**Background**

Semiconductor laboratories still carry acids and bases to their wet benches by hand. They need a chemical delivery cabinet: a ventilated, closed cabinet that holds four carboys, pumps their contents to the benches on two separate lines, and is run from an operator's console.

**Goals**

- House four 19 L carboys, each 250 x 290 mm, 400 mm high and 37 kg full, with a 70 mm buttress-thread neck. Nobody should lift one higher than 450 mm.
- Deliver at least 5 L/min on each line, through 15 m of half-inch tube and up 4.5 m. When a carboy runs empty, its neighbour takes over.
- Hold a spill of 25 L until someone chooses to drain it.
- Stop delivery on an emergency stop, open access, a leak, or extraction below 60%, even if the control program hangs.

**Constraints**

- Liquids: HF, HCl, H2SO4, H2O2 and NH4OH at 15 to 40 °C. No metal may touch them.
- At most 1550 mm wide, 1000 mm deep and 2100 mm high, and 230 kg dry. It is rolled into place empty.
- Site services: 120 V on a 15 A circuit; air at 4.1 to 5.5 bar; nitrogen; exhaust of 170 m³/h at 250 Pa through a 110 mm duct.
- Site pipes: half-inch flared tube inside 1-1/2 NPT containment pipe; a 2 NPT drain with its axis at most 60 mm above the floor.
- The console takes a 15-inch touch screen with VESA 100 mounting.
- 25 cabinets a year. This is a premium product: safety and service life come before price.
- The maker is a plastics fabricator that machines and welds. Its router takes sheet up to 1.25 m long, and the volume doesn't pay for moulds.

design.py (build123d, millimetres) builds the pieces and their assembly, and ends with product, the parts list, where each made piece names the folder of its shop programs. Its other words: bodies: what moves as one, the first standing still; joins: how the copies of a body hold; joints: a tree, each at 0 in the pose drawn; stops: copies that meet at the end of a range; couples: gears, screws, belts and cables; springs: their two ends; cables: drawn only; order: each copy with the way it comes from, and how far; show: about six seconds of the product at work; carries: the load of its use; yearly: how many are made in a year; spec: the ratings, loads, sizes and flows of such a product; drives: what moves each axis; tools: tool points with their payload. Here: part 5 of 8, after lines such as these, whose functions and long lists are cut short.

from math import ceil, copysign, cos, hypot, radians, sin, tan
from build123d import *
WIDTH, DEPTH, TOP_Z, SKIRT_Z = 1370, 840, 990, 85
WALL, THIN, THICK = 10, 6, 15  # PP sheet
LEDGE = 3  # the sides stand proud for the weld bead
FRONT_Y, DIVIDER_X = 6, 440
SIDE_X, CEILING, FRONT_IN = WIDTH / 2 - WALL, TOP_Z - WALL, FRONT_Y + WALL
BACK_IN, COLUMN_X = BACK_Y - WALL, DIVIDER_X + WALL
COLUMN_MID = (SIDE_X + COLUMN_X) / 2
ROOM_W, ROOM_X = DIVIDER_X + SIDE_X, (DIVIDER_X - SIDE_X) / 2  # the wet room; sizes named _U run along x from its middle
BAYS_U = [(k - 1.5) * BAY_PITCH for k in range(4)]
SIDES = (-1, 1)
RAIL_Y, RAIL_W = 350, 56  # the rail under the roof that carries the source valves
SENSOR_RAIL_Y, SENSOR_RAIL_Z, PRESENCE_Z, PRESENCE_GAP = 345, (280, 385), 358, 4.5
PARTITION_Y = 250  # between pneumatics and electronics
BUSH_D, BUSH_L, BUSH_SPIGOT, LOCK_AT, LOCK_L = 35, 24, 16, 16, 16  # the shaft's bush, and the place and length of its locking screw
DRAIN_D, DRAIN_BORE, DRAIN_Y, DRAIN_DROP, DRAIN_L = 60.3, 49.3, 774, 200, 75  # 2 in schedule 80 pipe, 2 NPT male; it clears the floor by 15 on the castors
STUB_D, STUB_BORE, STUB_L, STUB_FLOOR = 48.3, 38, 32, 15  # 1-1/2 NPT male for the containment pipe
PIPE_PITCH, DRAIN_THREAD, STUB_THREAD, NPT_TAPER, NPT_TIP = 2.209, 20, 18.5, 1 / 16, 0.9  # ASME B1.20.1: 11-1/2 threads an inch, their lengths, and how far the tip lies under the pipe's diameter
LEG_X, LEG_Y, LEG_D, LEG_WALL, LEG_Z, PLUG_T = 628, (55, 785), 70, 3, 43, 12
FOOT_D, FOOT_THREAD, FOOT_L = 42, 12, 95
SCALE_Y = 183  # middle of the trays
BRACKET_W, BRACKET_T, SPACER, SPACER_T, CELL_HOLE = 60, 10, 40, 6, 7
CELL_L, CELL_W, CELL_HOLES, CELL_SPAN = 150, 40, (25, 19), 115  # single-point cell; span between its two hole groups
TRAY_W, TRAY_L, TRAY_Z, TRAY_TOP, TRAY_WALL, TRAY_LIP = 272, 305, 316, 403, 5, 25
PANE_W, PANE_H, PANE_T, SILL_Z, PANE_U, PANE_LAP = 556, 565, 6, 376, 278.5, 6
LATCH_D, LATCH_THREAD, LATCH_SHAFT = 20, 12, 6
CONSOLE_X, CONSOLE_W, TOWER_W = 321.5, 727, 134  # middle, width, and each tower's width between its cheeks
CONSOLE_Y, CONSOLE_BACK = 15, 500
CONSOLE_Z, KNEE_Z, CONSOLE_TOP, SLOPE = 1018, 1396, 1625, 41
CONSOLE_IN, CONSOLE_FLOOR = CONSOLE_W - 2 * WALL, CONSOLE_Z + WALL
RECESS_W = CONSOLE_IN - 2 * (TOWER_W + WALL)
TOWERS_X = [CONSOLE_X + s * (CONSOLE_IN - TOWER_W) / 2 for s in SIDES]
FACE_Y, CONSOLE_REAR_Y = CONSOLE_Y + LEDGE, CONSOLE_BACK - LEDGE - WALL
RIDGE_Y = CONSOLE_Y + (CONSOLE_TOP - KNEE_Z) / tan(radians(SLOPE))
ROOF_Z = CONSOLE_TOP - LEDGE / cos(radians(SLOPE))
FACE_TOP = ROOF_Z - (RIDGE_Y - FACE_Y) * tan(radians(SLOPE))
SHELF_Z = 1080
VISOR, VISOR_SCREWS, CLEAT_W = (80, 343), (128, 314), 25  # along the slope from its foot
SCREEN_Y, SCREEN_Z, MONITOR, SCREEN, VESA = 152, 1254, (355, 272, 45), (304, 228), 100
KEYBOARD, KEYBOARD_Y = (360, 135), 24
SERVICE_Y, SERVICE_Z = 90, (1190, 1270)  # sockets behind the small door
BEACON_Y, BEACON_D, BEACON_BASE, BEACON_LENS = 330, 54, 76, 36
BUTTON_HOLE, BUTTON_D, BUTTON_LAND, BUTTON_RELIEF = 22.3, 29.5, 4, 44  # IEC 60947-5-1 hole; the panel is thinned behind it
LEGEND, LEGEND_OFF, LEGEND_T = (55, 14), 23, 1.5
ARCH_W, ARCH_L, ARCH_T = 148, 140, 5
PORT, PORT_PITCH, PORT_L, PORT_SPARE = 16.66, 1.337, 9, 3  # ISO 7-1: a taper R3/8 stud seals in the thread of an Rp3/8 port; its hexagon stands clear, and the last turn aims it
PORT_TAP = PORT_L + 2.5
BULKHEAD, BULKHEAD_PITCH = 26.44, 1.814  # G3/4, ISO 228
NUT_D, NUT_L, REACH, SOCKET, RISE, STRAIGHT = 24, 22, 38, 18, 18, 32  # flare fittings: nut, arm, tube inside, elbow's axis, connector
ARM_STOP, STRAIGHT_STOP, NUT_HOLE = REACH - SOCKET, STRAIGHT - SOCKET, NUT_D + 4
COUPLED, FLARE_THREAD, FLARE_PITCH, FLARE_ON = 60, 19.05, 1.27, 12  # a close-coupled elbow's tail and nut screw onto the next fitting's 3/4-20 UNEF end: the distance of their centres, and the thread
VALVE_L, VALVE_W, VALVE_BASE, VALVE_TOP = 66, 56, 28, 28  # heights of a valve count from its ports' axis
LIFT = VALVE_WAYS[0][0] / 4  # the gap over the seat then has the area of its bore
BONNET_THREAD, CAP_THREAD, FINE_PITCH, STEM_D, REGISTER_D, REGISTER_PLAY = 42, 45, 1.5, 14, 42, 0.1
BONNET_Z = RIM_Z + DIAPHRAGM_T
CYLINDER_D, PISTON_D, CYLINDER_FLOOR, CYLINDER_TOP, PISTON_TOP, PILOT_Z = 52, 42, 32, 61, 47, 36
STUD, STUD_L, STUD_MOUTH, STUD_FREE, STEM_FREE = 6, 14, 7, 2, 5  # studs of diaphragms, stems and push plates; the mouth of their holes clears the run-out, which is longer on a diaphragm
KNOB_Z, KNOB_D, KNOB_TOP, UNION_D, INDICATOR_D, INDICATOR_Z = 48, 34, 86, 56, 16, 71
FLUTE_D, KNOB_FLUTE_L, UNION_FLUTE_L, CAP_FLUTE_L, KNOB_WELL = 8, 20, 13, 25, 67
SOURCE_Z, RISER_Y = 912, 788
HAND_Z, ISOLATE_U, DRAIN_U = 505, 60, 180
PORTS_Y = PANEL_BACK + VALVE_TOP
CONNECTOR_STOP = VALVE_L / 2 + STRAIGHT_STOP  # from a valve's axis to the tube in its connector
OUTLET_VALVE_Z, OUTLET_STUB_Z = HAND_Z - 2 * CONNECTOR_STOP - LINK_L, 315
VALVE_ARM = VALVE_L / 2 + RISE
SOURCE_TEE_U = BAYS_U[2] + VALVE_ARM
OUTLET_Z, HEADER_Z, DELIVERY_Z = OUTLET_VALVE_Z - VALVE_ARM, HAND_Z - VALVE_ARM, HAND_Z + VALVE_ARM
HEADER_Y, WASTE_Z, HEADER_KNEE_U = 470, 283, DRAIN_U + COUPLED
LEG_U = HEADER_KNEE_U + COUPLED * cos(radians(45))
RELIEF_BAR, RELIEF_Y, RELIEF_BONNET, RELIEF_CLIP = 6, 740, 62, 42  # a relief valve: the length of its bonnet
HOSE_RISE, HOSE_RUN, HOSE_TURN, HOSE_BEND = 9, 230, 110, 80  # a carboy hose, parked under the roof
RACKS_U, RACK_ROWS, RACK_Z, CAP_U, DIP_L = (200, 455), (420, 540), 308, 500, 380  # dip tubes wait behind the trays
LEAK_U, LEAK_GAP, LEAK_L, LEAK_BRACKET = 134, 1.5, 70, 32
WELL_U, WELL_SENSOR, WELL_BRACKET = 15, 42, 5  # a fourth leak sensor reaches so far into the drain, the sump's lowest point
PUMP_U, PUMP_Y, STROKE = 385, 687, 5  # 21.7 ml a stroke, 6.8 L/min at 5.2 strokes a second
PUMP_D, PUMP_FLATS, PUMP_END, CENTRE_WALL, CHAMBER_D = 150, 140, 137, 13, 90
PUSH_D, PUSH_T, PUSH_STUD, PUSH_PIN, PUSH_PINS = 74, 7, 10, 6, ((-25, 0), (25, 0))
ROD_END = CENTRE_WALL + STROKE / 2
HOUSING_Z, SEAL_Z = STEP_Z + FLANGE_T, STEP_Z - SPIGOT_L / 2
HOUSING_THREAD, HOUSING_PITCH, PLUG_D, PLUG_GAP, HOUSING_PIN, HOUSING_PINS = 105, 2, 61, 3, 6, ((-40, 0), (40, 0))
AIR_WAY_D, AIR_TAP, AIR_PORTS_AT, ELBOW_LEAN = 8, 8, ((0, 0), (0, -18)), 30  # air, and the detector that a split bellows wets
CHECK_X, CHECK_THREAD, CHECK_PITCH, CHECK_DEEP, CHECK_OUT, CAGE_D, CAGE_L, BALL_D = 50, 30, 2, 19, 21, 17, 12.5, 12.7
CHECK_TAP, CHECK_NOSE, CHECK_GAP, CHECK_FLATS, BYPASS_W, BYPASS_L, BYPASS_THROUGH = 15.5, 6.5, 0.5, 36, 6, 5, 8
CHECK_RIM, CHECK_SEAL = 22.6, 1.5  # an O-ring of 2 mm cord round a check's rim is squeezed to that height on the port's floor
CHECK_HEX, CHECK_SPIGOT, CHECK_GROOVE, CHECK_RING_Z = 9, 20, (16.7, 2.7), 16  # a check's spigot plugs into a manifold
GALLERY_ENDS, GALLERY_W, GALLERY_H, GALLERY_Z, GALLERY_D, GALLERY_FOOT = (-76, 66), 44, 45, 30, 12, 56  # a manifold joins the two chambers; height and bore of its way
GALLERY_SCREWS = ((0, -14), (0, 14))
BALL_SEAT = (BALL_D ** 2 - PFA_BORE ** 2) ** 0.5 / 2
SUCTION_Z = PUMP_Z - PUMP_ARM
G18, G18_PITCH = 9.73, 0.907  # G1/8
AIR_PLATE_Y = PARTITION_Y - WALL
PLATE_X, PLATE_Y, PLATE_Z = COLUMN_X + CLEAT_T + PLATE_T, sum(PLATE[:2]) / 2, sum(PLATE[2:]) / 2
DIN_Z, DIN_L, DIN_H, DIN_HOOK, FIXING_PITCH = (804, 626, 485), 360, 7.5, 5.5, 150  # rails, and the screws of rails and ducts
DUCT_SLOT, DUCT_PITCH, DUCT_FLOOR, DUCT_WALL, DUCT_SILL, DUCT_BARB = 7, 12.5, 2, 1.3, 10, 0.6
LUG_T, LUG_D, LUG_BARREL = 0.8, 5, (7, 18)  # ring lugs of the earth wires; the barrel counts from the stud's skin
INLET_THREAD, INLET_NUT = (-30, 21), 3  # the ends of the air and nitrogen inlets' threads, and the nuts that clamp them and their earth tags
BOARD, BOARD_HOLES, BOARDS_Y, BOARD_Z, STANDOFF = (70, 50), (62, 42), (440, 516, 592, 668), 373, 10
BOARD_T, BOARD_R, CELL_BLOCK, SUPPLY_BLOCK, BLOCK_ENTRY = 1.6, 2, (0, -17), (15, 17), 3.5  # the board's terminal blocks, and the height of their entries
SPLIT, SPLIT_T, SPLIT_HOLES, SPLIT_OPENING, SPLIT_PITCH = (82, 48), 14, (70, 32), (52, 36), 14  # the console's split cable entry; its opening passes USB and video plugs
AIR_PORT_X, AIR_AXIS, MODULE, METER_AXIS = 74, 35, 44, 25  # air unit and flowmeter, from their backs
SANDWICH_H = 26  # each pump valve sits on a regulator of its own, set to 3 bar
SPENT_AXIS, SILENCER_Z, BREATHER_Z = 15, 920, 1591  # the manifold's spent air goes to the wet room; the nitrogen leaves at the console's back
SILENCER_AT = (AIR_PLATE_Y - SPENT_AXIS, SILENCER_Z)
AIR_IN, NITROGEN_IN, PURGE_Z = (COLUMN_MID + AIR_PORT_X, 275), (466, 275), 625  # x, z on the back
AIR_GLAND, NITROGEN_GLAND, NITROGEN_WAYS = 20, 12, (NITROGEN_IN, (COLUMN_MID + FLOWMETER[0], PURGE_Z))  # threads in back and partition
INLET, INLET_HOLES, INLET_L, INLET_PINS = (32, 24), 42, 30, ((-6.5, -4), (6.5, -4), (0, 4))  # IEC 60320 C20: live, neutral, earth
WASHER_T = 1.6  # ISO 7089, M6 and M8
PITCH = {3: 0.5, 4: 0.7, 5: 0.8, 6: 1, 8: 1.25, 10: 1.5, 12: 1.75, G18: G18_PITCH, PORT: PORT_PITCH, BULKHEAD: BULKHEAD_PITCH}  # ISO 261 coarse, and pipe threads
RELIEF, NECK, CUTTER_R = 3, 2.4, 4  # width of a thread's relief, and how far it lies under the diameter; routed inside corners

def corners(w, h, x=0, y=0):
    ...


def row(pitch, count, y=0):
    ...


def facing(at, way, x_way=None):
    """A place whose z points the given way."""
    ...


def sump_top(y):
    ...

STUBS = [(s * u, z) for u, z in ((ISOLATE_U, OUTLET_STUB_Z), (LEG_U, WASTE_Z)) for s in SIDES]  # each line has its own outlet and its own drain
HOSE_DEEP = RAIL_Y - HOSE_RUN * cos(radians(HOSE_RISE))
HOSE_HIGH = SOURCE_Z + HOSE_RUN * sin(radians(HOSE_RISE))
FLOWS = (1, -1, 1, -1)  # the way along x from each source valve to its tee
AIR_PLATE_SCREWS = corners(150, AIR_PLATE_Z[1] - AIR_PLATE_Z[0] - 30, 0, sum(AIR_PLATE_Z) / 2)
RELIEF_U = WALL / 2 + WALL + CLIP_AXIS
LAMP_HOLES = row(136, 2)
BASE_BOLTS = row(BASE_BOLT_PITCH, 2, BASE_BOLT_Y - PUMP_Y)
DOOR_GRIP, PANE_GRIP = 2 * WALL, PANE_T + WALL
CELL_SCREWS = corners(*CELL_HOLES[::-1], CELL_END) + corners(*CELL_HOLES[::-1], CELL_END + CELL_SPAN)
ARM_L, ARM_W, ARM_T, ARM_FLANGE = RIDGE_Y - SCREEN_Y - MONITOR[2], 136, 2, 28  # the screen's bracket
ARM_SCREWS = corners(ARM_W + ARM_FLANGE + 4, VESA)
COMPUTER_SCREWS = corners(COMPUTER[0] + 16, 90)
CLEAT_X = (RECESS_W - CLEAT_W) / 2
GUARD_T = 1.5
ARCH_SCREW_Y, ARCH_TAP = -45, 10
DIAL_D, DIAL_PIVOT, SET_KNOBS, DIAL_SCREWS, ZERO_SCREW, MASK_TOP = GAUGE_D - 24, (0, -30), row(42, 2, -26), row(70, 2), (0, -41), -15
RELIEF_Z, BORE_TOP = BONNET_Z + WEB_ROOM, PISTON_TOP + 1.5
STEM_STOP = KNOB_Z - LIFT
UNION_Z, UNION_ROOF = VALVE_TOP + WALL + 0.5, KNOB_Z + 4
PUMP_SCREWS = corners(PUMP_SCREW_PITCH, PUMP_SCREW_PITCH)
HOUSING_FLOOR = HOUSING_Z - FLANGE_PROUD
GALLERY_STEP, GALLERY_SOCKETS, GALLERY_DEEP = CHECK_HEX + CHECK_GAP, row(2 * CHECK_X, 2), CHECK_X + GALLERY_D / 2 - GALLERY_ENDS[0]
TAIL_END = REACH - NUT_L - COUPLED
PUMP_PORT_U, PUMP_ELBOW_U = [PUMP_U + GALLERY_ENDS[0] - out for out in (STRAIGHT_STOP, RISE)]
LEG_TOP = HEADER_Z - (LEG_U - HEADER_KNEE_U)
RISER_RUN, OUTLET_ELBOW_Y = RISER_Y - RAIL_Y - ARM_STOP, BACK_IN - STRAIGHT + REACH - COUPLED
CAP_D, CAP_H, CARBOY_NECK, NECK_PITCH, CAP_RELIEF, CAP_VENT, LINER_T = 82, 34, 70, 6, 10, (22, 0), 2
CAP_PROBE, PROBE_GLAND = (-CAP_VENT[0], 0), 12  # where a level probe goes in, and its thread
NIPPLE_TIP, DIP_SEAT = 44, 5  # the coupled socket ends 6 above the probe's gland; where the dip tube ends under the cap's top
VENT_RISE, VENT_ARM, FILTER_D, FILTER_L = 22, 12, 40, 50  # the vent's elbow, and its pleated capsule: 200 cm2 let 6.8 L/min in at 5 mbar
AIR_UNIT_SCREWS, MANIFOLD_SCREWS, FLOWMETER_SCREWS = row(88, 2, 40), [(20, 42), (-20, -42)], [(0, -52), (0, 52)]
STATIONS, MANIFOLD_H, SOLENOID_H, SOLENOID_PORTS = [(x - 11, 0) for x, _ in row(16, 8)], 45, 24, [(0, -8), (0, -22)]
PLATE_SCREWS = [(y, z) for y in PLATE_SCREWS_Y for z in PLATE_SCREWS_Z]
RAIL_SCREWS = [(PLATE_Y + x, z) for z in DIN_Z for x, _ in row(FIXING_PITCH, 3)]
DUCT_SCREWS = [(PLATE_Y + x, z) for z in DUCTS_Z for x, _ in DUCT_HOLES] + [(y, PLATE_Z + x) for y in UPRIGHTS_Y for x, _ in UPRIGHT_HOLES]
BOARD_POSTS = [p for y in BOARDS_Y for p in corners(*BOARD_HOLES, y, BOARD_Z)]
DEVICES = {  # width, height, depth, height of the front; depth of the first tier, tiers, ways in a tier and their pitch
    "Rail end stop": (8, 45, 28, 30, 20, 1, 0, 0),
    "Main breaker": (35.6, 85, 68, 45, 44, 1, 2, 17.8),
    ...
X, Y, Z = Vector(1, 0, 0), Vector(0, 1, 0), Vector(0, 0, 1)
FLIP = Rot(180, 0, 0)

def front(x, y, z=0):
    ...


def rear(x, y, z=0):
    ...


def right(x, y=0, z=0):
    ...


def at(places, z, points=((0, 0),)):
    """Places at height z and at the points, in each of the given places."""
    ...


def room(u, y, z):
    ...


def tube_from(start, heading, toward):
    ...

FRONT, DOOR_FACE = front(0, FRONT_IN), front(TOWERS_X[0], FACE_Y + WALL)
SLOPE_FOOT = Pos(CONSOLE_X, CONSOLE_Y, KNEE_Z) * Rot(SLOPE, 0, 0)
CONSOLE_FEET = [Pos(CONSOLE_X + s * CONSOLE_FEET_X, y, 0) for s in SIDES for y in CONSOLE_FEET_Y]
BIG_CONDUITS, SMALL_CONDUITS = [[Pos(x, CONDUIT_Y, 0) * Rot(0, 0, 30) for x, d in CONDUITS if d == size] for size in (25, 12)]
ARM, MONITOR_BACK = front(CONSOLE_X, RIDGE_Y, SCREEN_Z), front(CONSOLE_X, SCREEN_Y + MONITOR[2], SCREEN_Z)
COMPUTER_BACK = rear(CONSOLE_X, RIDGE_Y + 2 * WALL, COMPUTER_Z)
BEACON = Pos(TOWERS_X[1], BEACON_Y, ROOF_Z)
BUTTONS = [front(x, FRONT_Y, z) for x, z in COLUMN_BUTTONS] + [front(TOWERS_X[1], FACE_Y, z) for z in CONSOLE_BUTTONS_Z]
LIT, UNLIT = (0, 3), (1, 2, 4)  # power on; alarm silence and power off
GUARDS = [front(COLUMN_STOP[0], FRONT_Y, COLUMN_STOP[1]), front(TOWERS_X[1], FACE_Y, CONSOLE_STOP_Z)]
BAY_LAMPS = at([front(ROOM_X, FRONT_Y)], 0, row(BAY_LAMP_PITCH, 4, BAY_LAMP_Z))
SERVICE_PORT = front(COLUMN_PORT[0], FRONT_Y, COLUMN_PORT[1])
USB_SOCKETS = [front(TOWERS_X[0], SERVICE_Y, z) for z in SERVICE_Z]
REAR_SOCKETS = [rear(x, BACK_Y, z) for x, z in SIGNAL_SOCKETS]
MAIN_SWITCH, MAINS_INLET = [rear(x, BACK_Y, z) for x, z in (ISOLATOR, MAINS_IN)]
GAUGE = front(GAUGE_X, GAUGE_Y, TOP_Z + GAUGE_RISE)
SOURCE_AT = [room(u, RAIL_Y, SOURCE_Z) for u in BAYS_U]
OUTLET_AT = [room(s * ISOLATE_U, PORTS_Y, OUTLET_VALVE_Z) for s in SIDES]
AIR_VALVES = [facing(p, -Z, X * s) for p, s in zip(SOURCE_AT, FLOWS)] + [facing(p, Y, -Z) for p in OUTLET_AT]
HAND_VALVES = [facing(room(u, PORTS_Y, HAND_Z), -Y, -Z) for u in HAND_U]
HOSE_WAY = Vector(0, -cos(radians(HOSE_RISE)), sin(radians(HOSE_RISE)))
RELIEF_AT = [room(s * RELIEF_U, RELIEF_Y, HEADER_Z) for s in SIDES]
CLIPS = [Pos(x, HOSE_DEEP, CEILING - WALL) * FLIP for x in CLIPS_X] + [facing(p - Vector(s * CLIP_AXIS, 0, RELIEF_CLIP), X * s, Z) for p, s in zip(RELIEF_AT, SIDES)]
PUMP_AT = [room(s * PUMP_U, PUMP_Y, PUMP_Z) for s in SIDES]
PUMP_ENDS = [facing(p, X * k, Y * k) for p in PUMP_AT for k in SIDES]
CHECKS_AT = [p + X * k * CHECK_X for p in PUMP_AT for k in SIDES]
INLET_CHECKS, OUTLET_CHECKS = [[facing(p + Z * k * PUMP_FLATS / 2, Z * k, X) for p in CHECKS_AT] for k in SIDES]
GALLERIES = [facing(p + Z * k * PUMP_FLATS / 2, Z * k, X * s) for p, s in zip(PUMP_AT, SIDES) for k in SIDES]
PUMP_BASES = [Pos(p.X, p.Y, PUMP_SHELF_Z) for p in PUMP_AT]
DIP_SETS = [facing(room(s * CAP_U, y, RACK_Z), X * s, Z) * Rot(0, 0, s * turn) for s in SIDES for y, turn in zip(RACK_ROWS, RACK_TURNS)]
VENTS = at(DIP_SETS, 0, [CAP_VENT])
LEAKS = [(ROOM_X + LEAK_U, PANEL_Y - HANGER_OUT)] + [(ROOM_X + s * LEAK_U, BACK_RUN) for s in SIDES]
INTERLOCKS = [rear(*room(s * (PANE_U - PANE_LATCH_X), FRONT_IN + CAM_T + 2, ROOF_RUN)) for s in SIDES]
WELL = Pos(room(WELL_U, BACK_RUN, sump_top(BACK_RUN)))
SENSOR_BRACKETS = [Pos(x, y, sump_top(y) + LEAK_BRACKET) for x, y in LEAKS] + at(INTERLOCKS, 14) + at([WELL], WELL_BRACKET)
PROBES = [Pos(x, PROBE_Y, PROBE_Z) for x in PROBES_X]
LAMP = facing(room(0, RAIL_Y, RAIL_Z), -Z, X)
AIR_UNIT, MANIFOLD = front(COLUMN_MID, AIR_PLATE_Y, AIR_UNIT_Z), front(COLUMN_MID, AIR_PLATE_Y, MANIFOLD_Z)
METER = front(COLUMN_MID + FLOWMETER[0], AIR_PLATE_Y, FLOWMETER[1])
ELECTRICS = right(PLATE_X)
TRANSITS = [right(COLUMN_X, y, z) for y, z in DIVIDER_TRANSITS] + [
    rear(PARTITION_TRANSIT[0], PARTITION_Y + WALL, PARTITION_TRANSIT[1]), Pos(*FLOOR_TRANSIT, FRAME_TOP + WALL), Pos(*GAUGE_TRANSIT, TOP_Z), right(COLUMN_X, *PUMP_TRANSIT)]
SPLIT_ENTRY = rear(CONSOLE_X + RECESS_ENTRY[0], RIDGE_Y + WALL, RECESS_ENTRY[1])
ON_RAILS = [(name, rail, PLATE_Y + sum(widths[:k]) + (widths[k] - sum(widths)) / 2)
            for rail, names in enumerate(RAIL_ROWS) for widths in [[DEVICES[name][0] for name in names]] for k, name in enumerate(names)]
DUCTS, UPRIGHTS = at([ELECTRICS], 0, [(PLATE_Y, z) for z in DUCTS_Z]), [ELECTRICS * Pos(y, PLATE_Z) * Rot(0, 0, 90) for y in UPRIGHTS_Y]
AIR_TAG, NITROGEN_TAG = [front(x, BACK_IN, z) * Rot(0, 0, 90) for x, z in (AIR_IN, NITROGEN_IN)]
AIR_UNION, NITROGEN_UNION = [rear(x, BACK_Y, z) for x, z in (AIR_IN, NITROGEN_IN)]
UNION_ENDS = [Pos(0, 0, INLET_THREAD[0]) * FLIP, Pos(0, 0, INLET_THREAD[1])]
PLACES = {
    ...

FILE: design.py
    "Pump foot screw": at(PUMP_ENDS, PUMP_END + WALL, PUMP_SCREWS),
    "Inlet check seat": INLET_CHECKS,
    "Outlet check cage": OUTLET_CHECKS,
    "Check O-ring": at(GALLERIES, CHECK_RING_Z, GALLERY_SOCKETS),
    "Check nose O-ring": at(GALLERIES, CHECK_SEAL / 2 - CHECK_DEEP, GALLERY_SOCKETS),
    "Pump manifold": GALLERIES,
    "Pump manifold screw": at(GALLERIES, GALLERY_H, GALLERY_SCREWS),
    "Check ball": [Pos(p + Z * (seat + BALL_SEAT)) for p in CHECKS_AT for seat in (CHECK_DEEP - PUMP_FLATS / 2 - CAGE_L, PUMP_FLATS / 2 - CHECK_DEEP)],
    "Pump leak detector": [facing(p + Vector(k * PUMP_END, *AIR_PORTS_AT[1]), X * k, Y) for p in PUMP_AT for k in SIDES],
    "Pump air fitting": [end * Rot(0, 0, -k * ELBOW_LEAN) for end, k in zip(at(PUMP_ENDS, PUMP_END), SIDES * 2)],
    "Pump base": PUMP_BASES,
    "Pump base washer": at(PUMP_BASES, THICK, BASE_BOLTS),
    "Pump base bolt": at(PUMP_BASES, THICK + WASHER_T, BASE_BOLTS),
    # Fittings and tubes
    "Flare male elbow": [facing(p - X * s * VALVE_ARM, X * -s, HOSE_WAY) for p, s in zip(SOURCE_AT, FLOWS)]  # 1 to 4: source valves
    + [facing(room(s * DRAIN_U, PORTS_Y, HEADER_Z), -Z, -Y) for s in SIDES]  # 5, 6: drain valves
    + [facing(room(s * ISOLATE_U, PORTS_Y, OUTLET_Z), -Z, X * s) for s in SIDES]  # 7, 8: outlet valves
    + [facing(room(s * PUMP_ELBOW_U, PUMP_Y, DELIVERY_Z), X * -s, Z) for s in SIDES],  # 9, 10: pumps
    "Flare run tee": [facing(room(s * SOURCE_TEE_U, RAIL_Y, SOURCE_Z), X * s, Y) for s in SIDES]  # 1, 2: inner source valves
    + [facing(room(s * ISOLATE_U, PORTS_Y, DELIVERY_Z), Z, X * s) for s in SIDES]  # 3, 4: isolation valves
    + [facing(room(s * DRAIN_U, PORTS_Y, DELIVERY_Z), Z, X * -s) for s in SIDES],  # 5, 6: drain valves
    "Flare connector": [p * right(VALVE_L / 2) for p in AIR_VALVES[:4:3] + HAND_VALVES[1:3]]  # 1, 2: outer source valves; 3, 4: isolation valves
    + [p * facing((-VALVE_L / 2, 0, 0), -X, Y) for p in AIR_VALVES[4:]]  # 5, 6: outlet valves
    + [p * facing((GALLERY_ENDS[0], 0, GALLERY_Z), -X, Y) for p in GALLERIES[::2]],  # 7, 8: pumps
    "Flare union tee": [facing(room(s * DRAIN_U, HEADER_Y, HEADER_Z), Z * s, X * s) for s in SIDES],
    "Flare union elbow": [Pos(room(s * SOURCE_TEE_U, RISER_Y, SUCTION_Z)) for s in SIDES],
    "Flare half elbow": [facing(room(s * LEG_U, HEADER_Y, LEG_TOP), X * s - Z, X * -s - Z) for s in SIDES],
    "Flare knee elbow": [facing(room(s * HEADER_KNEE_U, HEADER_Y, HEADER_Z), X * s, -Z) for s in SIDES],
    "Flare tail elbow": [facing(room(s * ISOLATE_U, OUTLET_ELBOW_Y, OUTLET_STUB_Z), -Y, X * s) for s in SIDES],
    "Flare outlet bulkhead": [front(ROOM_X + u, BACK_IN, z) for u, z in STUBS[:2]],
    "Flare bulkhead": [front(ROOM_X + u, BACK_IN, z) for u, z in STUBS[2:]],
    "Source tube": [facing(room(s * (SOURCE_TEE_U + ARM_STOP), RAIL_Y, SOURCE_Z), X * s) for s in SIDES],
    "Suction tube": [tube_from(room(s * SOURCE_TEE_U, RAIL_Y, SOURCE_Z), Y, -Z) for s in SIDES],
    "Pump inlet tube": [tube_from(room(s * SOURCE_TEE_U, RISER_Y, SUCTION_Z), -Y, X * s) for s in SIDES],
    "Link tube": [facing(room(s * (ISOLATE_U + ARM_STOP), PORTS_Y, DELIVERY_Z), X * s) for s in SIDES] + [Pos(p + Z * CONNECTOR_STOP) for p in OUTLET_AT],
    "Delivery tube": [tube_from(room(s * DRAIN_U, PORTS_Y, DELIVERY_Z), Z, Vector(s * (PUMP_ELBOW_U - DRAIN_U), PUMP_Y - PORTS_Y)) for s in SIDES],
    "Outlet tube": [tube_from(room(s * ISOLATE_U, PORTS_Y, OUTLET_Z), X * s, Vector(0, OUTLET_ELBOW_Y - PORTS_Y, OUTLET_STUB_Z - OUTLET_Z)) for s in SIDES],
    "Drain branch tube": [rear(*room(s * DRAIN_U, HEADER_Y + ARM_STOP, HEADER_Z)) for s in SIDES],
    "Relief feed tube": [tube_from(room(s * ISOLATE_U, PORTS_Y, DELIVERY_Z), Z, Vector(s * (RELIEF_U - ISOLATE_U), RELIEF_Y - PORTS_Y)) for s in SIDES],
    "Relief drain tube": [tube_from(p, -Y, X * s) for p, s in zip(RELIEF_AT, SIDES)],
    "Drain leg tube": [tube_from(room(s * LEG_U, HEADER_Y, LEG_TOP), -Z, Y) for s in SIDES],
    "Carboy hose": [tube_from(p - X * s * VALVE_ARM, HOSE_WAY, X * s) for p, s in zip(SOURCE_AT, FLOWS)],
    "Quick coupling": [facing((p.X + s * (HOSE_TURN - VALVE_ARM), HOSE_DEEP, HOSE_HIGH), X * s) for p, s in zip(SOURCE_AT, FLOWS)],
    "Coupling clip": CLIPS,
    "Clip screw": at(CLIPS, 3),
    "Carboy cap": DIP_SETS,
    "Cap liner": at(DIP_SETS, -PORT_L - LINER_T),
    "Coupling nipple": DIP_SETS,
    "Cap vent elbow": VENTS,
    "Cap vent filter": [p * right(VENT_ARM, 0, VENT_RISE) for p in VENTS],
    "Probe gland": at(DIP_SETS, 0, [CAP_PROBE]),
    "Dip tube": at(DIP_SETS, -DIP_SEAT - DIP_L),
    # Sensors
    "Carboy sensor": [rear(*room(u, SCALE_Y + TRAY_L / 2 + PRESENCE_GAP, PRESENCE_Z)) for u in BAYS_U],
    "Leak sensor": [Pos(x, y, sump_top(y) + LEAK_GAP) for x, y in LEAKS] + at([WELL], -WELL_SENSOR),
    "Window interlock sensor": INTERLOCKS,
    "Carboy sensor nut": [rear(*room(u, SENSOR_RAIL_Y + WALL, PRESENCE_Z)) for u in BAYS_U],
    "Small sensor nut": at(SENSOR_BRACKETS, WALL),
    "Level probe": PROBES,
    "Level probe plug": PROBES,
    "Cabinet lamp": [LAMP],
    "Lamp screw": at([LAMP], 3, LAMP_HOLES),
    # Console
    "Console floor": [Pos(CONSOLE_X, 0, CONSOLE_Z)],
    "Console left side": [right(CONSOLE_X - CONSOLE_W / 2)],
    "Console right side": [right(CONSOLE_X + CONSOLE_IN / 2)],
    "Recess cheek": [right(CONSOLE_X - RECESS_W / 2 - WALL), right(CONSOLE_X + RECESS_W / 2)],
    "Recess wall": [front(CONSOLE_X, RIDGE_Y + WALL)],
    "Console back": [front(CONSOLE_X, CONSOLE_BACK - LEDGE)],
    "Console roof": [Pos(CONSOLE_X, 0, ROOF_Z - WALL)],
    "Keyboard shelf": [Pos(CONSOLE_X, 0, SHELF_Z - WALL)],
    "Shelf apron": [front(CONSOLE_X, FACE_Y + WALL, (CONSOLE_FLOOR + SHELF_Z - WALL) / 2)],
    "Door face": [DOOR_FACE],
    "Button face": [front(TOWERS_X[1], FACE_Y + WALL)],
    "Console slope": [Pos(x, FACE_Y, FACE_TOP) * Rot(SLOPE, 0, 0) for x in TOWERS_X],
    "Service plate": [front(TOWERS_X[0], SERVICE_Y + WALL)],
    "Visor": [SLOPE_FOOT],
    "Visor cleat": at([SLOPE_FOOT], -PANE_T, row(2 * CLEAT_X, 2)),
    "Visor screw": at([SLOPE_FOOT], 0, [(s * CLEAT_X, up) for s in SIDES for up in VISOR_SCREWS]),
    "Console foot pad": at(CONSOLE_FEET, CONSOLE_Z - WALL),
    "Console foot": at(CONSOLE_FEET, TOP_Z),
    "Console bolt washer": [p * FLIP for p in at(CONSOLE_FEET, CEILING)],
    "Console bolt": [p * FLIP for p in at(CONSOLE_FEET, CEILING - WASHER_T)],
    "Conduit": at(BIG_CONDUITS, TOP_Z),
    "Conduit nut": [p * FLIP for p in at(BIG_CONDUITS, CEILING)] + at(BIG_CONDUITS, CONSOLE_FLOOR),
    "Small conduit": at(SMALL_CONDUITS, TOP_Z),
    "Small conduit nut": [p * FLIP for p in at(SMALL_CONDUITS, CEILING)] + at(SMALL_CONDUITS, CONSOLE_FLOOR),
    "Screen bracket": [ARM],
    "Screen bracket screw": at([ARM], ARM_T, ARM_SCREWS),
    "Monitor case": [MONITOR_BACK],
    "Monitor screen": [MONITOR_BACK],
    "Monitor screw": [p * FLIP for p in at([MONITOR_BACK], -ARM_T, corners(VESA, VESA))],
    "Keyboard": [Pos(CONSOLE_X, KEYBOARD_Y, SHELF_Z + 3)],
    "Computer pad": at([COMPUTER_BACK], -WALL, [(x, 0) for x, _ in COMPUTER_SCREWS[::2]]),
    "Computer": [COMPUTER_BACK],
    "Computer screw": at([COMPUTER_BACK], 2, COMPUTER_SCREWS),
    "Light tower base": [BEACON],
    "Light tower blue lens": at([BEACON], BEACON_BASE),
    "Light tower green lens": at([BEACON], BEACON_BASE + BEACON_LENS),
    "Light tower amber lens": at([BEACON], BEACON_BASE + 2 * BEACON_LENS),
    "Light tower red lens": at([BEACON], BEACON_BASE + 3 * BEACON_LENS),
    "Light tower cap": at([BEACON], BEACON_BASE + 4 * BEACON_LENS),
    # Controls
    "Push button body": at(BUTTONS, LEGEND_T),
    "Push button cap": at([BUTTONS[k] for k in UNLIT], LEGEND_T),
    "Push button lit cap": at([BUTTONS[k] for k in LIT], LEGEND_T),
    "Push button contacts": at(BUTTONS, LEGEND_T),
    "Legend plate": [p * Rot(0, 0, 180) for p in BUTTONS[:2]] + BUTTONS[2:],
    "Emergency stop guard": GUARDS,
    "Emergency stop body": at(GUARDS, GUARD_T),
    "Emergency stop head": at(GUARDS, GUARD_T),
    "Emergency stop contacts": at(GUARDS, GUARD_T),
    "Bay lamp body": BAY_LAMPS,
    "Bay lamp lens": BAY_LAMPS,
    "Service port shell": [SERVICE_PORT],
    "Service port insert": [SERVICE_PORT],
    "USB socket": USB_SOCKETS,
    "Signal socket": REAR_SOCKETS,
    "Isolator plate": [MAIN_SWITCH],
    "Isolator knob": [MAIN_SWITCH],
    "Isolator switch": [MAIN_SWITCH],
    "Fixing ring": at([*BUTTONS[:2], GUARDS[0]], -BUTTON_LAND) + at([*BAY_LAMPS, SERVICE_PORT, *REAR_SOCKETS, MAIN_SWITCH], -WALL)  # 1 to 12: cabinet
    + at([*BUTTONS[2:], GUARDS[1]], -BUTTON_LAND) + at([*USB_SOCKETS, BEACON], -WALL),  # 13 to 19: console
    # Exhaust gauge
    "Gauge front": [GAUGE],
    "Gauge hood": [GAUGE],
    "Gauge back": at([GAUGE], -ARCH_L),
    "Gauge back screw": [GAUGE * facing((s * ARCH_W / 2, ARCH_SCREW_Y, WALL / 2 - ARCH_L), X * s) for s in SIDES],
    "Gauge case": [GAUGE],
    "Gauge dial": [GAUGE],
    "Gauge mask": [GAUGE],
    "Gauge screw head": at([GAUGE], 4, DIAL_SCREWS) + at([GAUGE], 12, [ZERO_SCREW]),
    "Gauge pointer": [GAUGE * Pos(*DIAL_PIVOT) * Rot(0, 0, turn) for turn in (28, 38)],
    "Gauge glass": [GAUGE],
    "Gauge knob": at([GAUGE], 0, SET_KNOBS),
    "Gauge ring": at([GAUGE], -WALL - 10),
    # Pneumatics
    "Pneumatic plate": [front(COLUMN_MID, PARTITION_Y)],
    "Pneumatic plate screw": at([front(COLUMN_MID, AIR_PLATE_Y)], 0, AIR_PLATE_SCREWS),
    "Air service unit": [AIR_UNIT],
    "Filter bowl": [AIR_UNIT * front(0, -MODULE / 2, AIR_AXIS)],
    "Lockout knob": at([AIR_UNIT], AIR_AXIS + MODULE / 2, [(MODULE, 0)]),
    "Solenoid manifold": [MANIFOLD],
    "Pilot solenoid valve": at([MANIFOLD], MANIFOLD_H, STATIONS[:6]),
    "Pump regulator": at([MANIFOLD], MANIFOLD_H, STATIONS[6:]),
    "Solenoid valve": at([MANIFOLD], MANIFOLD_H + SANDWICH_H, STATIONS[6:]),
    "Nitrogen flowmeter": [METER],
    "Pneumatics screw": at([AIR_UNIT], 3, AIR_UNIT_SCREWS) + at([MANIFOLD], 3, MANIFOLD_SCREWS) + at([METER], 3, FLOWMETER_SCREWS),
    "Air inlet": [AIR_UNION],
    "Nitrogen inlet": [NITROGEN_UNION],
    "Air tube nut": [AIR_UNION * end for end in UNION_ENDS],
    "Nitrogen tube nut": [NITROGEN_UNION * end for end in UNION_ENDS],
    "Air inlet earth tag": [AIR_TAG],
    "Nitrogen inlet earth tag": [NITROGEN_TAG],
    "Air inlet nut": at([AIR_TAG], LUG_T),
    "Nitrogen inlet nut": at([NITROGEN_TAG], LUG_T),
    "Air tube gland": [rear(AIR_IN[0], PARTITION_Y + WALL, AIR_IN[1])],
    "Nitrogen tube gland": [rear(NITROGEN_IN[0], PARTITION_Y + WALL, NITROGEN_IN[1])],
    "Air silencer": [facing((DIVIDER_X, *SILENCER_AT), -X, Y)],
    "Purge diffuser": [rear(NITROGEN_WAYS[1][0], PARTITION_Y + WALL, PURGE_Z)],
    "Purge breather": [rear(CONSOLE_X, CONSOLE_BACK - LEDGE, BREATHER_Z)],
    # Electrics
    "Cable transit": TRANSITS,
    "Transit nut": [p * FLIP for p in at(TRANSITS, -WALL)],
    "Split entry frame": [SPLIT_ENTRY, SPLIT_ENTRY * Rot(0, 0, 180)],
    "Split entry insert": [SPLIT_ENTRY],
    "Split entry screw": at([SPLIT_ENTRY], SPLIT_T, corners(*SPLIT_HOLES)),
    "Mains inlet": [MAINS_INLET],
    "Mains inlet screw": at([MAINS_INLET], 3, row(INLET_HOLES, 2)),
    "Electrical plate": [ELECTRICS],
    "Electrical plate screw": at([ELECTRICS], 0, PLATE_SCREWS),
    "DIN rail": at([ELECTRICS], 0, [(PLATE_Y, z) for z in DIN_Z]),
    "Wire duct": DUCTS,
    "Wire duct cover": DUCTS,
    "Upright duct": UPRIGHTS,
    "Upright duct cover": UPRIGHTS,
    "Rail screw": at([ELECTRICS], 1, RAIL_SCREWS),
    "Duct screw": at([ELECTRICS], DUCT_FLOOR, DUCT_SCREWS),
    **{device: [ELECTRICS * Pos(y, DIN_Z[rail], DIN_H) for name, rail, y in ON_RAILS if name == device] for device in DEVICES},
    "Scale amplifier board": at([ELECTRICS], STANDOFF, [(y, BOARD_Z) for y in BOARDS_Y]),
    "Board standoff": at([ELECTRICS], 0, BOARD_POSTS),
    "Board screw": at([ELECTRICS], STANDOFF + BOARD_T, BOARD_POSTS),
}


# ======== Pieces
WHITE, NATURAL, TINTED, COATED = "#dfe3e7 plastic", "#f2f0ea plastic", "#1c1240 clear", "#d5d8d8 paint"


def thread(male, d, pitch, start, end):
    """Between two heights on the piece's z axis, or two points."""
    ends = [list(p) if isinstance(p, tuple) else [0, 0, p] for p in (start, end)]
    return {"male": male, "d": d, "pitch": pitch, "from": ends[0], "to": ends[1]}


def bare_thread(way, reach):
    return thread(True, FLARE_THREAD, FLARE_PITCH, *[tuple(way.normalized() * (reach - NUT_L + z)) for z in (FLARE_ON, 0)])


def union_threads(d):
    return [thread(True, d, FINE_PITCH, start, end) for start, end in zip((0, 7), INLET_THREAD)]


def made(material, finish, *names, **more):
    return {name: {"folder": name.lower().replace(" ", "_"), "material": material, "finish": finish, **more} for name in names}


def bought(name, material, finish, grams, *threads, **more):
    return {"bought": name, "material": material, "finish": finish, "grams": grams, **({"threads": list(threads)} if threads else {}), **more}


def standard(size, *names, material="stainless steel 316", finish="stainless"):
    return {name: {"bought": size, "material": material, "finish": finish} for name in names}


CONSOLE_SIDES = ("Console left side", "Console right side")
ACID_PROOF = {"material": "PVDF", "finish": "white plastic"}
CASTOR_UNIT = "swivel castor, top plate 100 x 85, 75 x 32 polyamide, 200 kg"
HINGE_UNIT = "surface hinge 20 x 25, black acetal"
LATCH_UNIT, PANE_LATCH_UNIT = "quarter-turn wing latch M12 with detent, grip 20", "quarter-turn wing latch M12 with detent, grip 16"
BUTTON_UNIT = "push button 22 mm, momentary, flush, 1 NO + 1 NC, 24 V"
STOP_UNIT = "emergency stop button 22 mm, 40 mm head, twist release, 2 NC"
BAY_LAMP_UNIT = "signal lamp 22 mm, LED 24 V 0.5 W, blue bezel"
BEACON_UNIT = "light tower 54 mm, 4 segments with sounder, LED 24 V 6 W"
MONITOR_UNIT = "touch monitor 15 inch, VESA 100, 24 V 20 W"
GAUGE_UNIT = "differential pressure gauge with two set-point switches, 0 to 250 Pa, 24 V"
PORT_UNIT = "sealed round service connector 22 mm, stainless flange 46"
ISOLATOR_UNIT = "rotary main switch 2-pole 25 A 120 V, lockable, with detent"
AIR_SET = "air service unit 3/8: lockout valve, filter-regulator with gauge, pressure switch 24 V, 1700 L/min"
MANIFOLD_UNIT = "solenoid valve terminal, 2 x 5/3 with venting middle and regulator, 6 x 3/2, coils 24 V 1 W"
AIR_UNION_UNIT = "compression bulkhead union 1/2 in, M20 x 1.5, with a nut and ferrules at each end"
NITROGEN_UNION_UNIT = "compression bulkhead union 1/4 in, M12 x 1.5, with a nut and ferrules at each end"
SPLIT_UNIT = "split cable entry 82 x 48 for leads with plugs, slit insert with three ways, IP65"
PROBE_UNIT = "capacitive level probe with a pliant PFA stem, 320 long, 24 V"
SUMP_VALVE_UNIT = "compact ball valve 2 in, PP with PTFE seats, fusion sockets, lockable handle"
MALE_PORT, ELBOW_PORT = thread(True, PORT, PORT_PITCH, 0, -PORT_L), thread(True, PORT, PORT_PITCH, -RISE, -RISE - PORT_L)
TAIL_NUT = thread(False, FLARE_THREAD, FLARE_PITCH, TAIL_END, TAIL_END + FLARE_ON + RELIEF)
STEM_THREAD = thread(False, STUD, 1, BONNET_Z + STEM_FREE, BONNET_Z + STUD_L + 1)
BARREL = thread(True, 22, 1.5, -0.5, -13)
LONG_BARREL = thread(True, 22, 1.5, -0.5, -18)

PIECES = {
    **made("mild steel S235", COATED, "Base plate", "Leg", "Frame post", "Side rail", "Cross tube", "Scale beam"),
    **made("mild steel S235", COATED, "Leg plug", threads=[thread(False, FOOT_THREAD, 1.75, 0, PLUG_T)]),
    **made("mild steel S235", COATED, "Scale bracket", threads=[thread(False, 6, 1, 0, BRACKET_T)]),
    **made("PP", WHITE, "Bearer", "Sump floor", "Standpipe", "Drain well", "Drain downpipe", "Left wall", "Right wall", "Divider", "Front panel", "Sill", "Header", "Back panel", "Top",
           "Column front", "Column back", "Clip pad", "Computer pad", "Column floor", "Column partition", "Valve panel", "Pump partition", "Baffle", "Valve rail", "Roof web", "Dip tube rack",
           "Roof rib", "Cable hanger", "Riser stay", "Pump shelf", "Shelf leg", "Pump keeper", "Pump base", "Exhaust collar", "Exhaust orifice", "Plate cleat", "Pneumatic plate",
           "Column door", "Column door frame", "Console door", "Console door frame", "Electronics hatch", "Electronics hatch frame", "Side hatch", "Side hatch frame",
           "Pump hatch", "Console hatch", "Scale platform", "Drip skirt", "Tray floor", "Tray pin", "Tray wall", "Tray lip",
           "Console floor", *CONSOLE_SIDES, "Recess cheek", "Recess wall", "Console back", "Console roof", "Keyboard shelf", "Shelf apron", "Door face", "Button face",
           "Console slope", "Service plate", "Visor cleat", "Console foot pad"),
    **made("PP", WHITE, "Sensor rail", threads=[thread(False, 18, 1, (u, PRESENCE_Z, 0), (u, PRESENCE_Z, WALL)) for u in BAYS_U]),
    **made("PP", WHITE, "Sensor bracket", threads=[thread(False, 12, 1, 0, WALL)]),
    **made("PP", WHITE, "Drain spigot", threads=[thread(True, DRAIN_D, PIPE_PITCH, DRAIN_L, DRAIN_L - DRAIN_THREAD)]),  # 2 NPT
    **made("PP", WHITE, "Containment stub", threads=[thread(True, STUB_D, PIPE_PITCH, STUB_L, STUB_L - STUB_THREAD), thread(False, BULKHEAD, BULKHEAD_PITCH, 0, STUB_FLOOR)]),
    **made("PP", WHITE, "Damper bush", "Damper blade", "Damper handle"),
    **made("PVDF", NATURAL, "Damper shaft", "Valve base"),
    **made("PP", "#e6dcd6 plastic", "Gauge front", "Gauge hood", "Gauge back"),
    **made("foam", "grey", "Column door gasket", "Console door gasket", "Electronics hatch gasket", "Side hatch gasket", "Pump hatch gasket", "Console hatch gasket"),
    **made("PVC", TINTED, "Window pane", "Splash plate"),
    **made("PVC", "#242034 plastic", "Hood lid", "Hood rib"),
    **made("PVC", "#1e3468 clear", "Visor"),
    **made("PVC", "clear", "Handle pocket", "Pane drip rail", "Pane stop"),
    **made("aluminium 6061-T6", "aluminium", "Cell spacer"),
    **made("aluminium 6061-T6", "dark grey paint", "Scale post"),  # PTFE-coated
    **made("aluminium 5052-H32", "aluminium", "Electrical plate"),
    **made("steel DC01", "black paint", "Screen bracket"),
    **made("FR4", "green", "Scale amplifier board"),
    **made("PTFE", NATURAL, "Valve body", threads=[thread(False, PORT, PORT_PITCH, (s * VALVE_L / 2, 0, 0), (s * (VALVE_L / 2 - PORT_TAP), 0, 0)) for s in SIDES]),
    **made("PTFE", NATURAL, "Valve diaphragm", flexible=True, threads=[thread(True, STUD, 1, BONNET_Z + STUD_L, BONNET_Z + STEM_FREE - 1)]),
    **made("PVDF", NATURAL, "Valve cylinder", threads=[thread(False, CAP_THREAD, FINE_PITCH, CYLINDER_TOP, BORE_TOP + RELIEF)]),
    **made("PVDF", NATURAL, "Valve piston", threads=[STEM_THREAD]),

    **made("PVDF", NATURAL, "Valve cap", threads=[thread(True, CAP_THREAD, FINE_PITCH, PISTON_TOP + LIFT, CYLINDER_TOP - RELIEF)]),
    **made("stainless steel 304", "dark grey paint", "Valve spring"),  # PTFE-coated
    **made("PVDF", NATURAL, "Hand valve bonnet", threads=[thread(True, BONNET_THREAD, FINE_PITCH, KNOB_Z, VALVE_TOP + RELIEF)]),
    **made("PVDF", NATURAL, "Hand valve stem", threads=[STEM_THREAD, thread(True, 10, FINE_PITCH, INDICATOR_Z, STEM_STOP + RELIEF), thread(True, STUD, 1, INDICATOR_Z + STUD_L, INDICATOR_Z + STUD_FREE)]),
    **made("PP", NATURAL, "Hand valve knob", threads=[thread(False, 10, FINE_PITCH, KNOB_Z, KNOB_WELL)]),
    **made("PP", NATURAL, "Hand valve nut", threads=[thread(False, BONNET_THREAD, FINE_PITCH, UNION_Z, UNION_ROOF - RELIEF)]),
    **made("PP", "#a81428 plastic", "Hand valve indicator", threads=[thread(False, STUD, 1, INDICATOR_Z + STUD_FREE, INDICATOR_Z + STUD_L + 1)]),
    **made("PTFE", NATURAL, "Pump cylinder",
           threads=[*[thread(False, HOUSING_THREAD, HOUSING_PITCH, k * PUMP_END, k * (HOUSING_FLOOR + RELIEF)) for k in SIDES],
                    *[thread(False, CHECK_THREAD, CHECK_PITCH, *[(0, s * y, k * CHECK_X) for y in (PUMP_FLATS / 2, PUMP_FLATS / 2 - CHECK_TAP)]) for k in SIDES for s in SIDES]]),
    **made("PCTFE", NATURAL, "Pump rod", threads=[thread(False, STUD, 1, s * (ROD_END - STUD_FREE), s * (ROD_END - PUSH_STUD - 1)) for s in SIDES]),
    **made("PCTFE", NATURAL, "Pump push plate", threads=[thread(True, STUD, 1, ROD_END - PUSH_STUD, ROD_END - STUD_FREE)]),
    **made("PTFE", NATURAL, "Pump bellows"),
    **made("PVDF", NATURAL, "Pump housing", threads=[thread(True, HOUSING_THREAD, HOUSING_PITCH, HOUSING_Z, PUMP_END)]),
    **made("PTFE", NATURAL, "Inlet check seat", "Outlet check cage", threads=[thread(True, CHECK_THREAD, CHECK_PITCH, CHECK_NOSE - CHECK_DEEP, CHECK_GAP - RELIEF)]),
    **made("PTFE", NATURAL, "Pump manifold", threads=[thread(False, PORT, PORT_PITCH, *[(GALLERY_ENDS[0] + x, 0, GALLERY_Z) for x in (0, PORT_TAP)])]),
    **made("PP", WHITE, "Pump foot"),
    **made("PFA", NATURAL, "Source tube", "Suction tube", "Pump inlet tube", "Link tube", "Delivery tube", "Outlet tube", "Relief feed tube", "Relief drain tube",
           "Drain branch tube", "Drain leg tube", flexible=True),  # half stiff: only the long ones can be sprung into place
    **made("PP", NATURAL, "Carboy cap", threads=[thread(False, PORT, PORT_PITCH, 0, -PORT_L)]),
    **made("rubber FFKM", "white rubber", "Cap liner"),

    **standard("ISO4035 M12", "Foot lock nut"),
    **standard("ISO4032 M6", "Overload stop nut", "Earth nut"),
    **standard("ISO4017 M8x12", "Castor bolt"),
    **standard("ISO4017 M6x12", "Earth screw"),
    **standard("ISO4017 M6x25", "Overload stop screw"),
    **standard("ISO4017 M6x55", "Bearer bolt"),
    **standard("ISO4762 M6x30", "Load cell screw"),
    **standard("ISO4762 M6x100", "Platform screw"),
    **standard("ISO4762 M4x50", "Valve tie screw", finish="dark grey paint"),  # PTFE-coated
    **standard("ISO4762 M5x12", "Screen bracket screw"),
    **standard("ISO7380 M3x10", "Hinge frame screw", "Hinge door screw", finish="blackened steel"),
    **standard("ISO7045 M5x25", "Side hatch screw", "Rear hatch screw", **ACID_PROOF),
    **standard("ISO7045 M5x20", "Pneumatic plate screw", "Electrical plate screw"),
    **standard("ISO7045 M4x10", "Monitor screw", "Computer screw"),
    **standard("ISO7045 M4x12", "Pneumatics screw"),
    **standard("ISO7045 M4x25", "Split entry screw"),
    **standard("ISO7045 M4x6", "Rail screw", "Duct screw"),
    **standard("ISO7045 M3x12", "Gauge back screw", "Mains inlet screw"),
    **standard("ISO7045 M3x6", "Board screw"),
    **standard("ISO7045 M6x20", "Visor screw", **ACID_PROOF),
    **standard("ISO7045 M4x12", "Clip screw", "Lamp screw", "Damper screw", **ACID_PROOF),
    **standard("ISO4762 M4x20", "Valve screw", "Hand valve screw", **ACID_PROOF),
    **standard("ISO10642 M6x20", "Platform top screw", **ACID_PROOF),
    **standard("ISO4762 M6x60", "Pump manifold screw", **ACID_PROOF),
    **standard("ISO4762 M8x45", "Console bolt", **ACID_PROOF),
    **standard("ISO7089 M8", "Console bolt washer", **ACID_PROOF),
    **standard("ISO4762 M6x25", "Pump foot screw", **ACID_PROOF),
    **standard("ISO4762 M6x30", "Pump base bolt", **ACID_PROOF),
    **standard("ISO7089 M6", "Pump base washer", **ACID_PROOF),
    **standard("ORING 11.5x1.5", "Stem O-ring", material="rubber FKM", finish="black rubber"),
    **standard("ORING 37.5x2.5", "Piston O-ring", material="rubber FKM", finish="black rubber"),
    **standard("ORING 12.5x2", "Rod O-ring", material="rubber FFKM", finish="white rubber"),
    **standard("ORING 16.5x2", "Check O-ring", material="rubber FFKM", finish="white rubber"),
    **standard("ORING 22.5x2", "Check nose O-ring", material="rubber FFKM", finish="white rubber"),
    **standard("ORING 60x3", "Air side O-ring", material="rubber FKM", finish="black rubber"),
    **standard("ORING 85x3", "Wet side O-ring", material="rubber FFKM", finish="white rubber"),

    "Levelling foot": bought("levelling foot M12 x 70, stainless base 42, 450 kg", "stainless steel", "stainless", 140, thread(True, FOOT_THREAD, 1.75, 2 * FOOT_THREAD, FOOT_L)),
    "Console foot": bought("bolt-through stand-off foot for M8, stainless, base 25, 18 high", "stainless steel", "stainless", 26),
    "Castor plate": bought(CASTOR_UNIT, "zinc steel", "zinc steel", 241),
    "Castor fork": bought(CASTOR_UNIT, "zinc steel", "zinc steel", 234),
    "Castor wheel": bought(CASTOR_UNIT, "PA6", "#1f8a4a plastic", 112),
    "Castor washer": bought("serrated lock washer DIN 6798 A 8.4", "stainless steel", "stainless", 0.7),
    "Bearer sleeve": bought("spacer sleeve 6.4 x 12 x 40, stainless", "stainless steel 316", "stainless", 26),
    "Sump valve body": bought(SUMP_VALVE_UNIT, "PP", WHITE, 290),
    "Sump valve ball": bought(SUMP_VALVE_UNIT, "PP", "red plastic", 110),
    "Damper lock screw": bought("knurled thumb screw M5 x 16, low, head 20 x 4", "PVDF", "white plastic", 2.5, thread(True, 5, PITCH[5], 0, -LOCK_L)),
    "Hatch spacer": bought("spacer 5.3 x 10 x 3, PVDF", "PVDF", NATURAL, 0.3),
    "Hatch washer": bought("PTFE sealing washer 5.1 x 12 x 2", "PTFE", NATURAL, 0.4),
    "Hinge fixed leaf": bought(HINGE_UNIT, "acetal (POM)", "black plastic", 2),
    "Hinge moving leaf": bought(HINGE_UNIT, "acetal (POM)", "black plastic", 1.2),
    "Door latch body": bought(LATCH_UNIT, "PA6", "black plastic", 3, thread(True, LATCH_THREAD, 1, 0, 0.2 - DOOR_GRIP)),
    "Door latch knob": bought(LATCH_UNIT, "PA6", "black plastic", 6, thread(True, LATCH_SHAFT, 1, -DOOR_GRIP, -DOOR_GRIP - 6)),
    "Door latch cam": bought(LATCH_UNIT, "stainless steel", "stainless", 11, thread(False, LATCH_SHAFT, 1, -DOOR_GRIP, -DOOR_GRIP - 6)),
    "Door latch nut": bought(LATCH_UNIT, "PA6", "black plastic", 0.5, thread(False, LATCH_THREAD, 1, 0, 4)),
    "Window latch body": bought(PANE_LATCH_UNIT, "PVDF", "light grey plastic", 3, thread(True, LATCH_THREAD, 1, 0, 0.2 - PANE_GRIP)),
    "Window latch knob": bought(PANE_LATCH_UNIT, "PVDF", "light grey plastic", 6, thread(True, LATCH_SHAFT, 1, -PANE_GRIP, -PANE_GRIP - 6)),
    "Window latch cam": bought(PANE_LATCH_UNIT, "stainless steel", "black paint", 17, thread(False, LATCH_SHAFT, 1, -PANE_GRIP, -PANE_GRIP - 6)),
    "Window latch nut": bought(PANE_LATCH_UNIT, "PVDF", "light grey plastic", 0.8, thread(False, LATCH_THREAD, 1, 0, 4)),
    "Load cell": bought("load cell single point, 50 kg, 150 x 40 x 40, 2 mV/V", "aluminium", "aluminium", 480,
                        *[thread(False, 6, 1, (x, y, CELL_W), (x, y, 0)) for x, y in CELL_SCREWS]),
    "Cell spacer pin": bought("slotted spring pin ISO 8752 4 x 16, heavy duty, stainless", "stainless steel", "stainless", 0.95),
    "Valve disc spring": bought("disc spring 12 x 4.2 x 0.6, 1 high, 550 N, stainless, PTFE-coated", "stainless steel", "dark grey paint", 0.47, flexible=True),
    "Flare male elbow": bought("PFA flare male elbow, 1/2 in tube x R3/8 taper, with nut", "PFA", NATURAL, 38, ELBOW_PORT),
    "Flare run tee": bought("PFA flare male run tee, 1/2 in tube x R3/8 taper, with nuts", "PFA", NATURAL, 55, ELBOW_PORT),
    "Flare connector": bought("PFA flare male connector, 1/2 in tube x R3/8 taper, with nut", "PFA", NATURAL, 24, MALE_PORT),
    "Flare union tee": bought("PFA flare union tee, 1/2 in tube, with two nuts", "PFA", NATURAL, 50, bare_thread(X, REACH)),
    "Flare union elbow": bought("PFA flare union elbow, 1/2 in tube, with nuts", "PFA", NATURAL, 46),
    "Flare half elbow": bought("PFA close-coupled flare elbow 45 degrees, 1/2 in tube, one end a flared tail, with two nuts", "PFA", NATURAL, 42, TAIL_NUT),
    "Flare knee elbow": bought("PFA close-coupled flare elbow 45 degrees, 1/2 in tube, one end a flared tail, with one nut", "PFA", NATURAL, 34, TAIL_NUT, bare_thread(X + Z, REACH)),
    "Flare tail elbow": bought("PFA close-coupled flare elbow 90 degrees, 1/2 in tube, one end a flared tail, with two nuts", "PFA", NATURAL, 42, TAIL_NUT),
    "Flare bulkhead": bought("PFA flare bulkhead union, 1/2 in tube, G3/4, with sealing lip and nuts", "PFA", NATURAL, 58, thread(True, BULKHEAD, BULKHEAD_PITCH, 0, -STUB_FLOOR)),
    "Flare outlet bulkhead": bought("PFA flare bulkhead union, 1/2 in tube, G3/4, with sealing lip and one nut", "PFA", NATURAL, 50,
                                    thread(True, BULKHEAD, BULKHEAD_PITCH, 0, -STUB_FLOOR), bare_thread(Z, STRAIGHT)),
    "Check ball": bought("PTFE ball 1/2 in", "PTFE", NATURAL, 2.3),
    "Relief valve": bought(f"PFA angle relief valve with PTFE diaphragm, set to {RELIEF_BAR} bar, 1/2 in flare, with nuts", "PFA", NATURAL, 140),
    "Knob thrust washer": bought("PTFE thrust washer 34.2 x 38 x 0.5", "PTFE", NATURAL, 0.2),
    "Dip tube": bought("corrugated PFA tube 1/2 in with plain cuffs, 380 long, bends to radius 25", "PFA", NATURAL, 26, flexible=True),
    "Carboy hose": bought("corrugated PFA hose 1/2 in with plain cuffs, 290 long", "PFA", NATURAL, 34, flexible=True),
    "Quick coupling": bought("PFA non-drip quick coupling socket, 1/2 in flare", "PFA", NATURAL, 55),
    "Coupling clip": bought("PP pipe clip 28", "PP", WHITE, 6),
    "Coupling nipple": bought("PFA non-drip quick coupling nipple, long, R3/8 taper, with dip tube socket", "PFA", NATURAL, 13, MALE_PORT),
    "Cap vent elbow": bought("PFA street elbow, R1/8 taper x Rp1/8", "PFA", NATURAL, 9, thread(True, G18, G18_PITCH, 0, -8),
                             thread(False, G18, G18_PITCH, (VENT_ARM, 0, VENT_RISE), (VENT_ARM - 9, 0, VENT_RISE))),
    "Cap vent filter": bought("vent filter capsule, pleated PTFE membrane 0.2 um, 200 cm2, PP shell, R1/8 taper", "PP", NATURAL, 24, thread(True, G18, G18_PITCH, 0, -7)),
    "Probe gland": bought("PVDF gland M12 x 1.5 with FFKM membrane, 6 to 8 mm", "PVDF", NATURAL, 4, thread(True, PROBE_GLAND, FINE_PITCH, 0, -8)),
    "Pilot fitting": bought("PP push-in fitting M5, 4 mm tube, 10 bar", "PP", NATURAL, 1, thread(True, 5, 0.8, 0, -4)),
    "Gauge tap fitting": bought("PP push-in fitting M5, 4 mm tube, 10 bar", "PP", NATURAL, 1, thread(True, 5, 0.8, 0, -4)),
    "Pump air fitting": bought("PP push-in elbow G1/8, 6 mm tube, 10 bar", "PP", NATURAL, 3, thread(True, G18, G18_PITCH, 0, -6)),
    "Pump leak detector": bought("optical liquid sensor G1/8, PFA, 10 bar, PNP 24 V", "PFA", NATURAL, 8, thread(True, G18, G18_PITCH, 0, -6)),
    "Carboy sensor": bought("capacitive sensor M18, PTFE barrel, 15 mm, PNP 24 V", "PTFE", NATURAL, 30, thread(True, 18, 1, 1, 47)),
    "Leak sensor": bought("optical leak sensor M12, PFA barrel, PNP 24 V", "PFA", NATURAL, 16, thread(True, 12, 1, 1, 62)),
    "Window interlock sensor": bought("inductive safety sensor M12, PTFE barrel, 4 mm, two OSSD outputs, 24 V", "PTFE", NATURAL, 12, thread(True, 12, 1, 1, 37)),
    "Carboy sensor nut": bought("sensor lock nut M18 x 1, PVDF", "PVDF", NATURAL, 1.7, thread(False, 18, 1, 0, 4)),
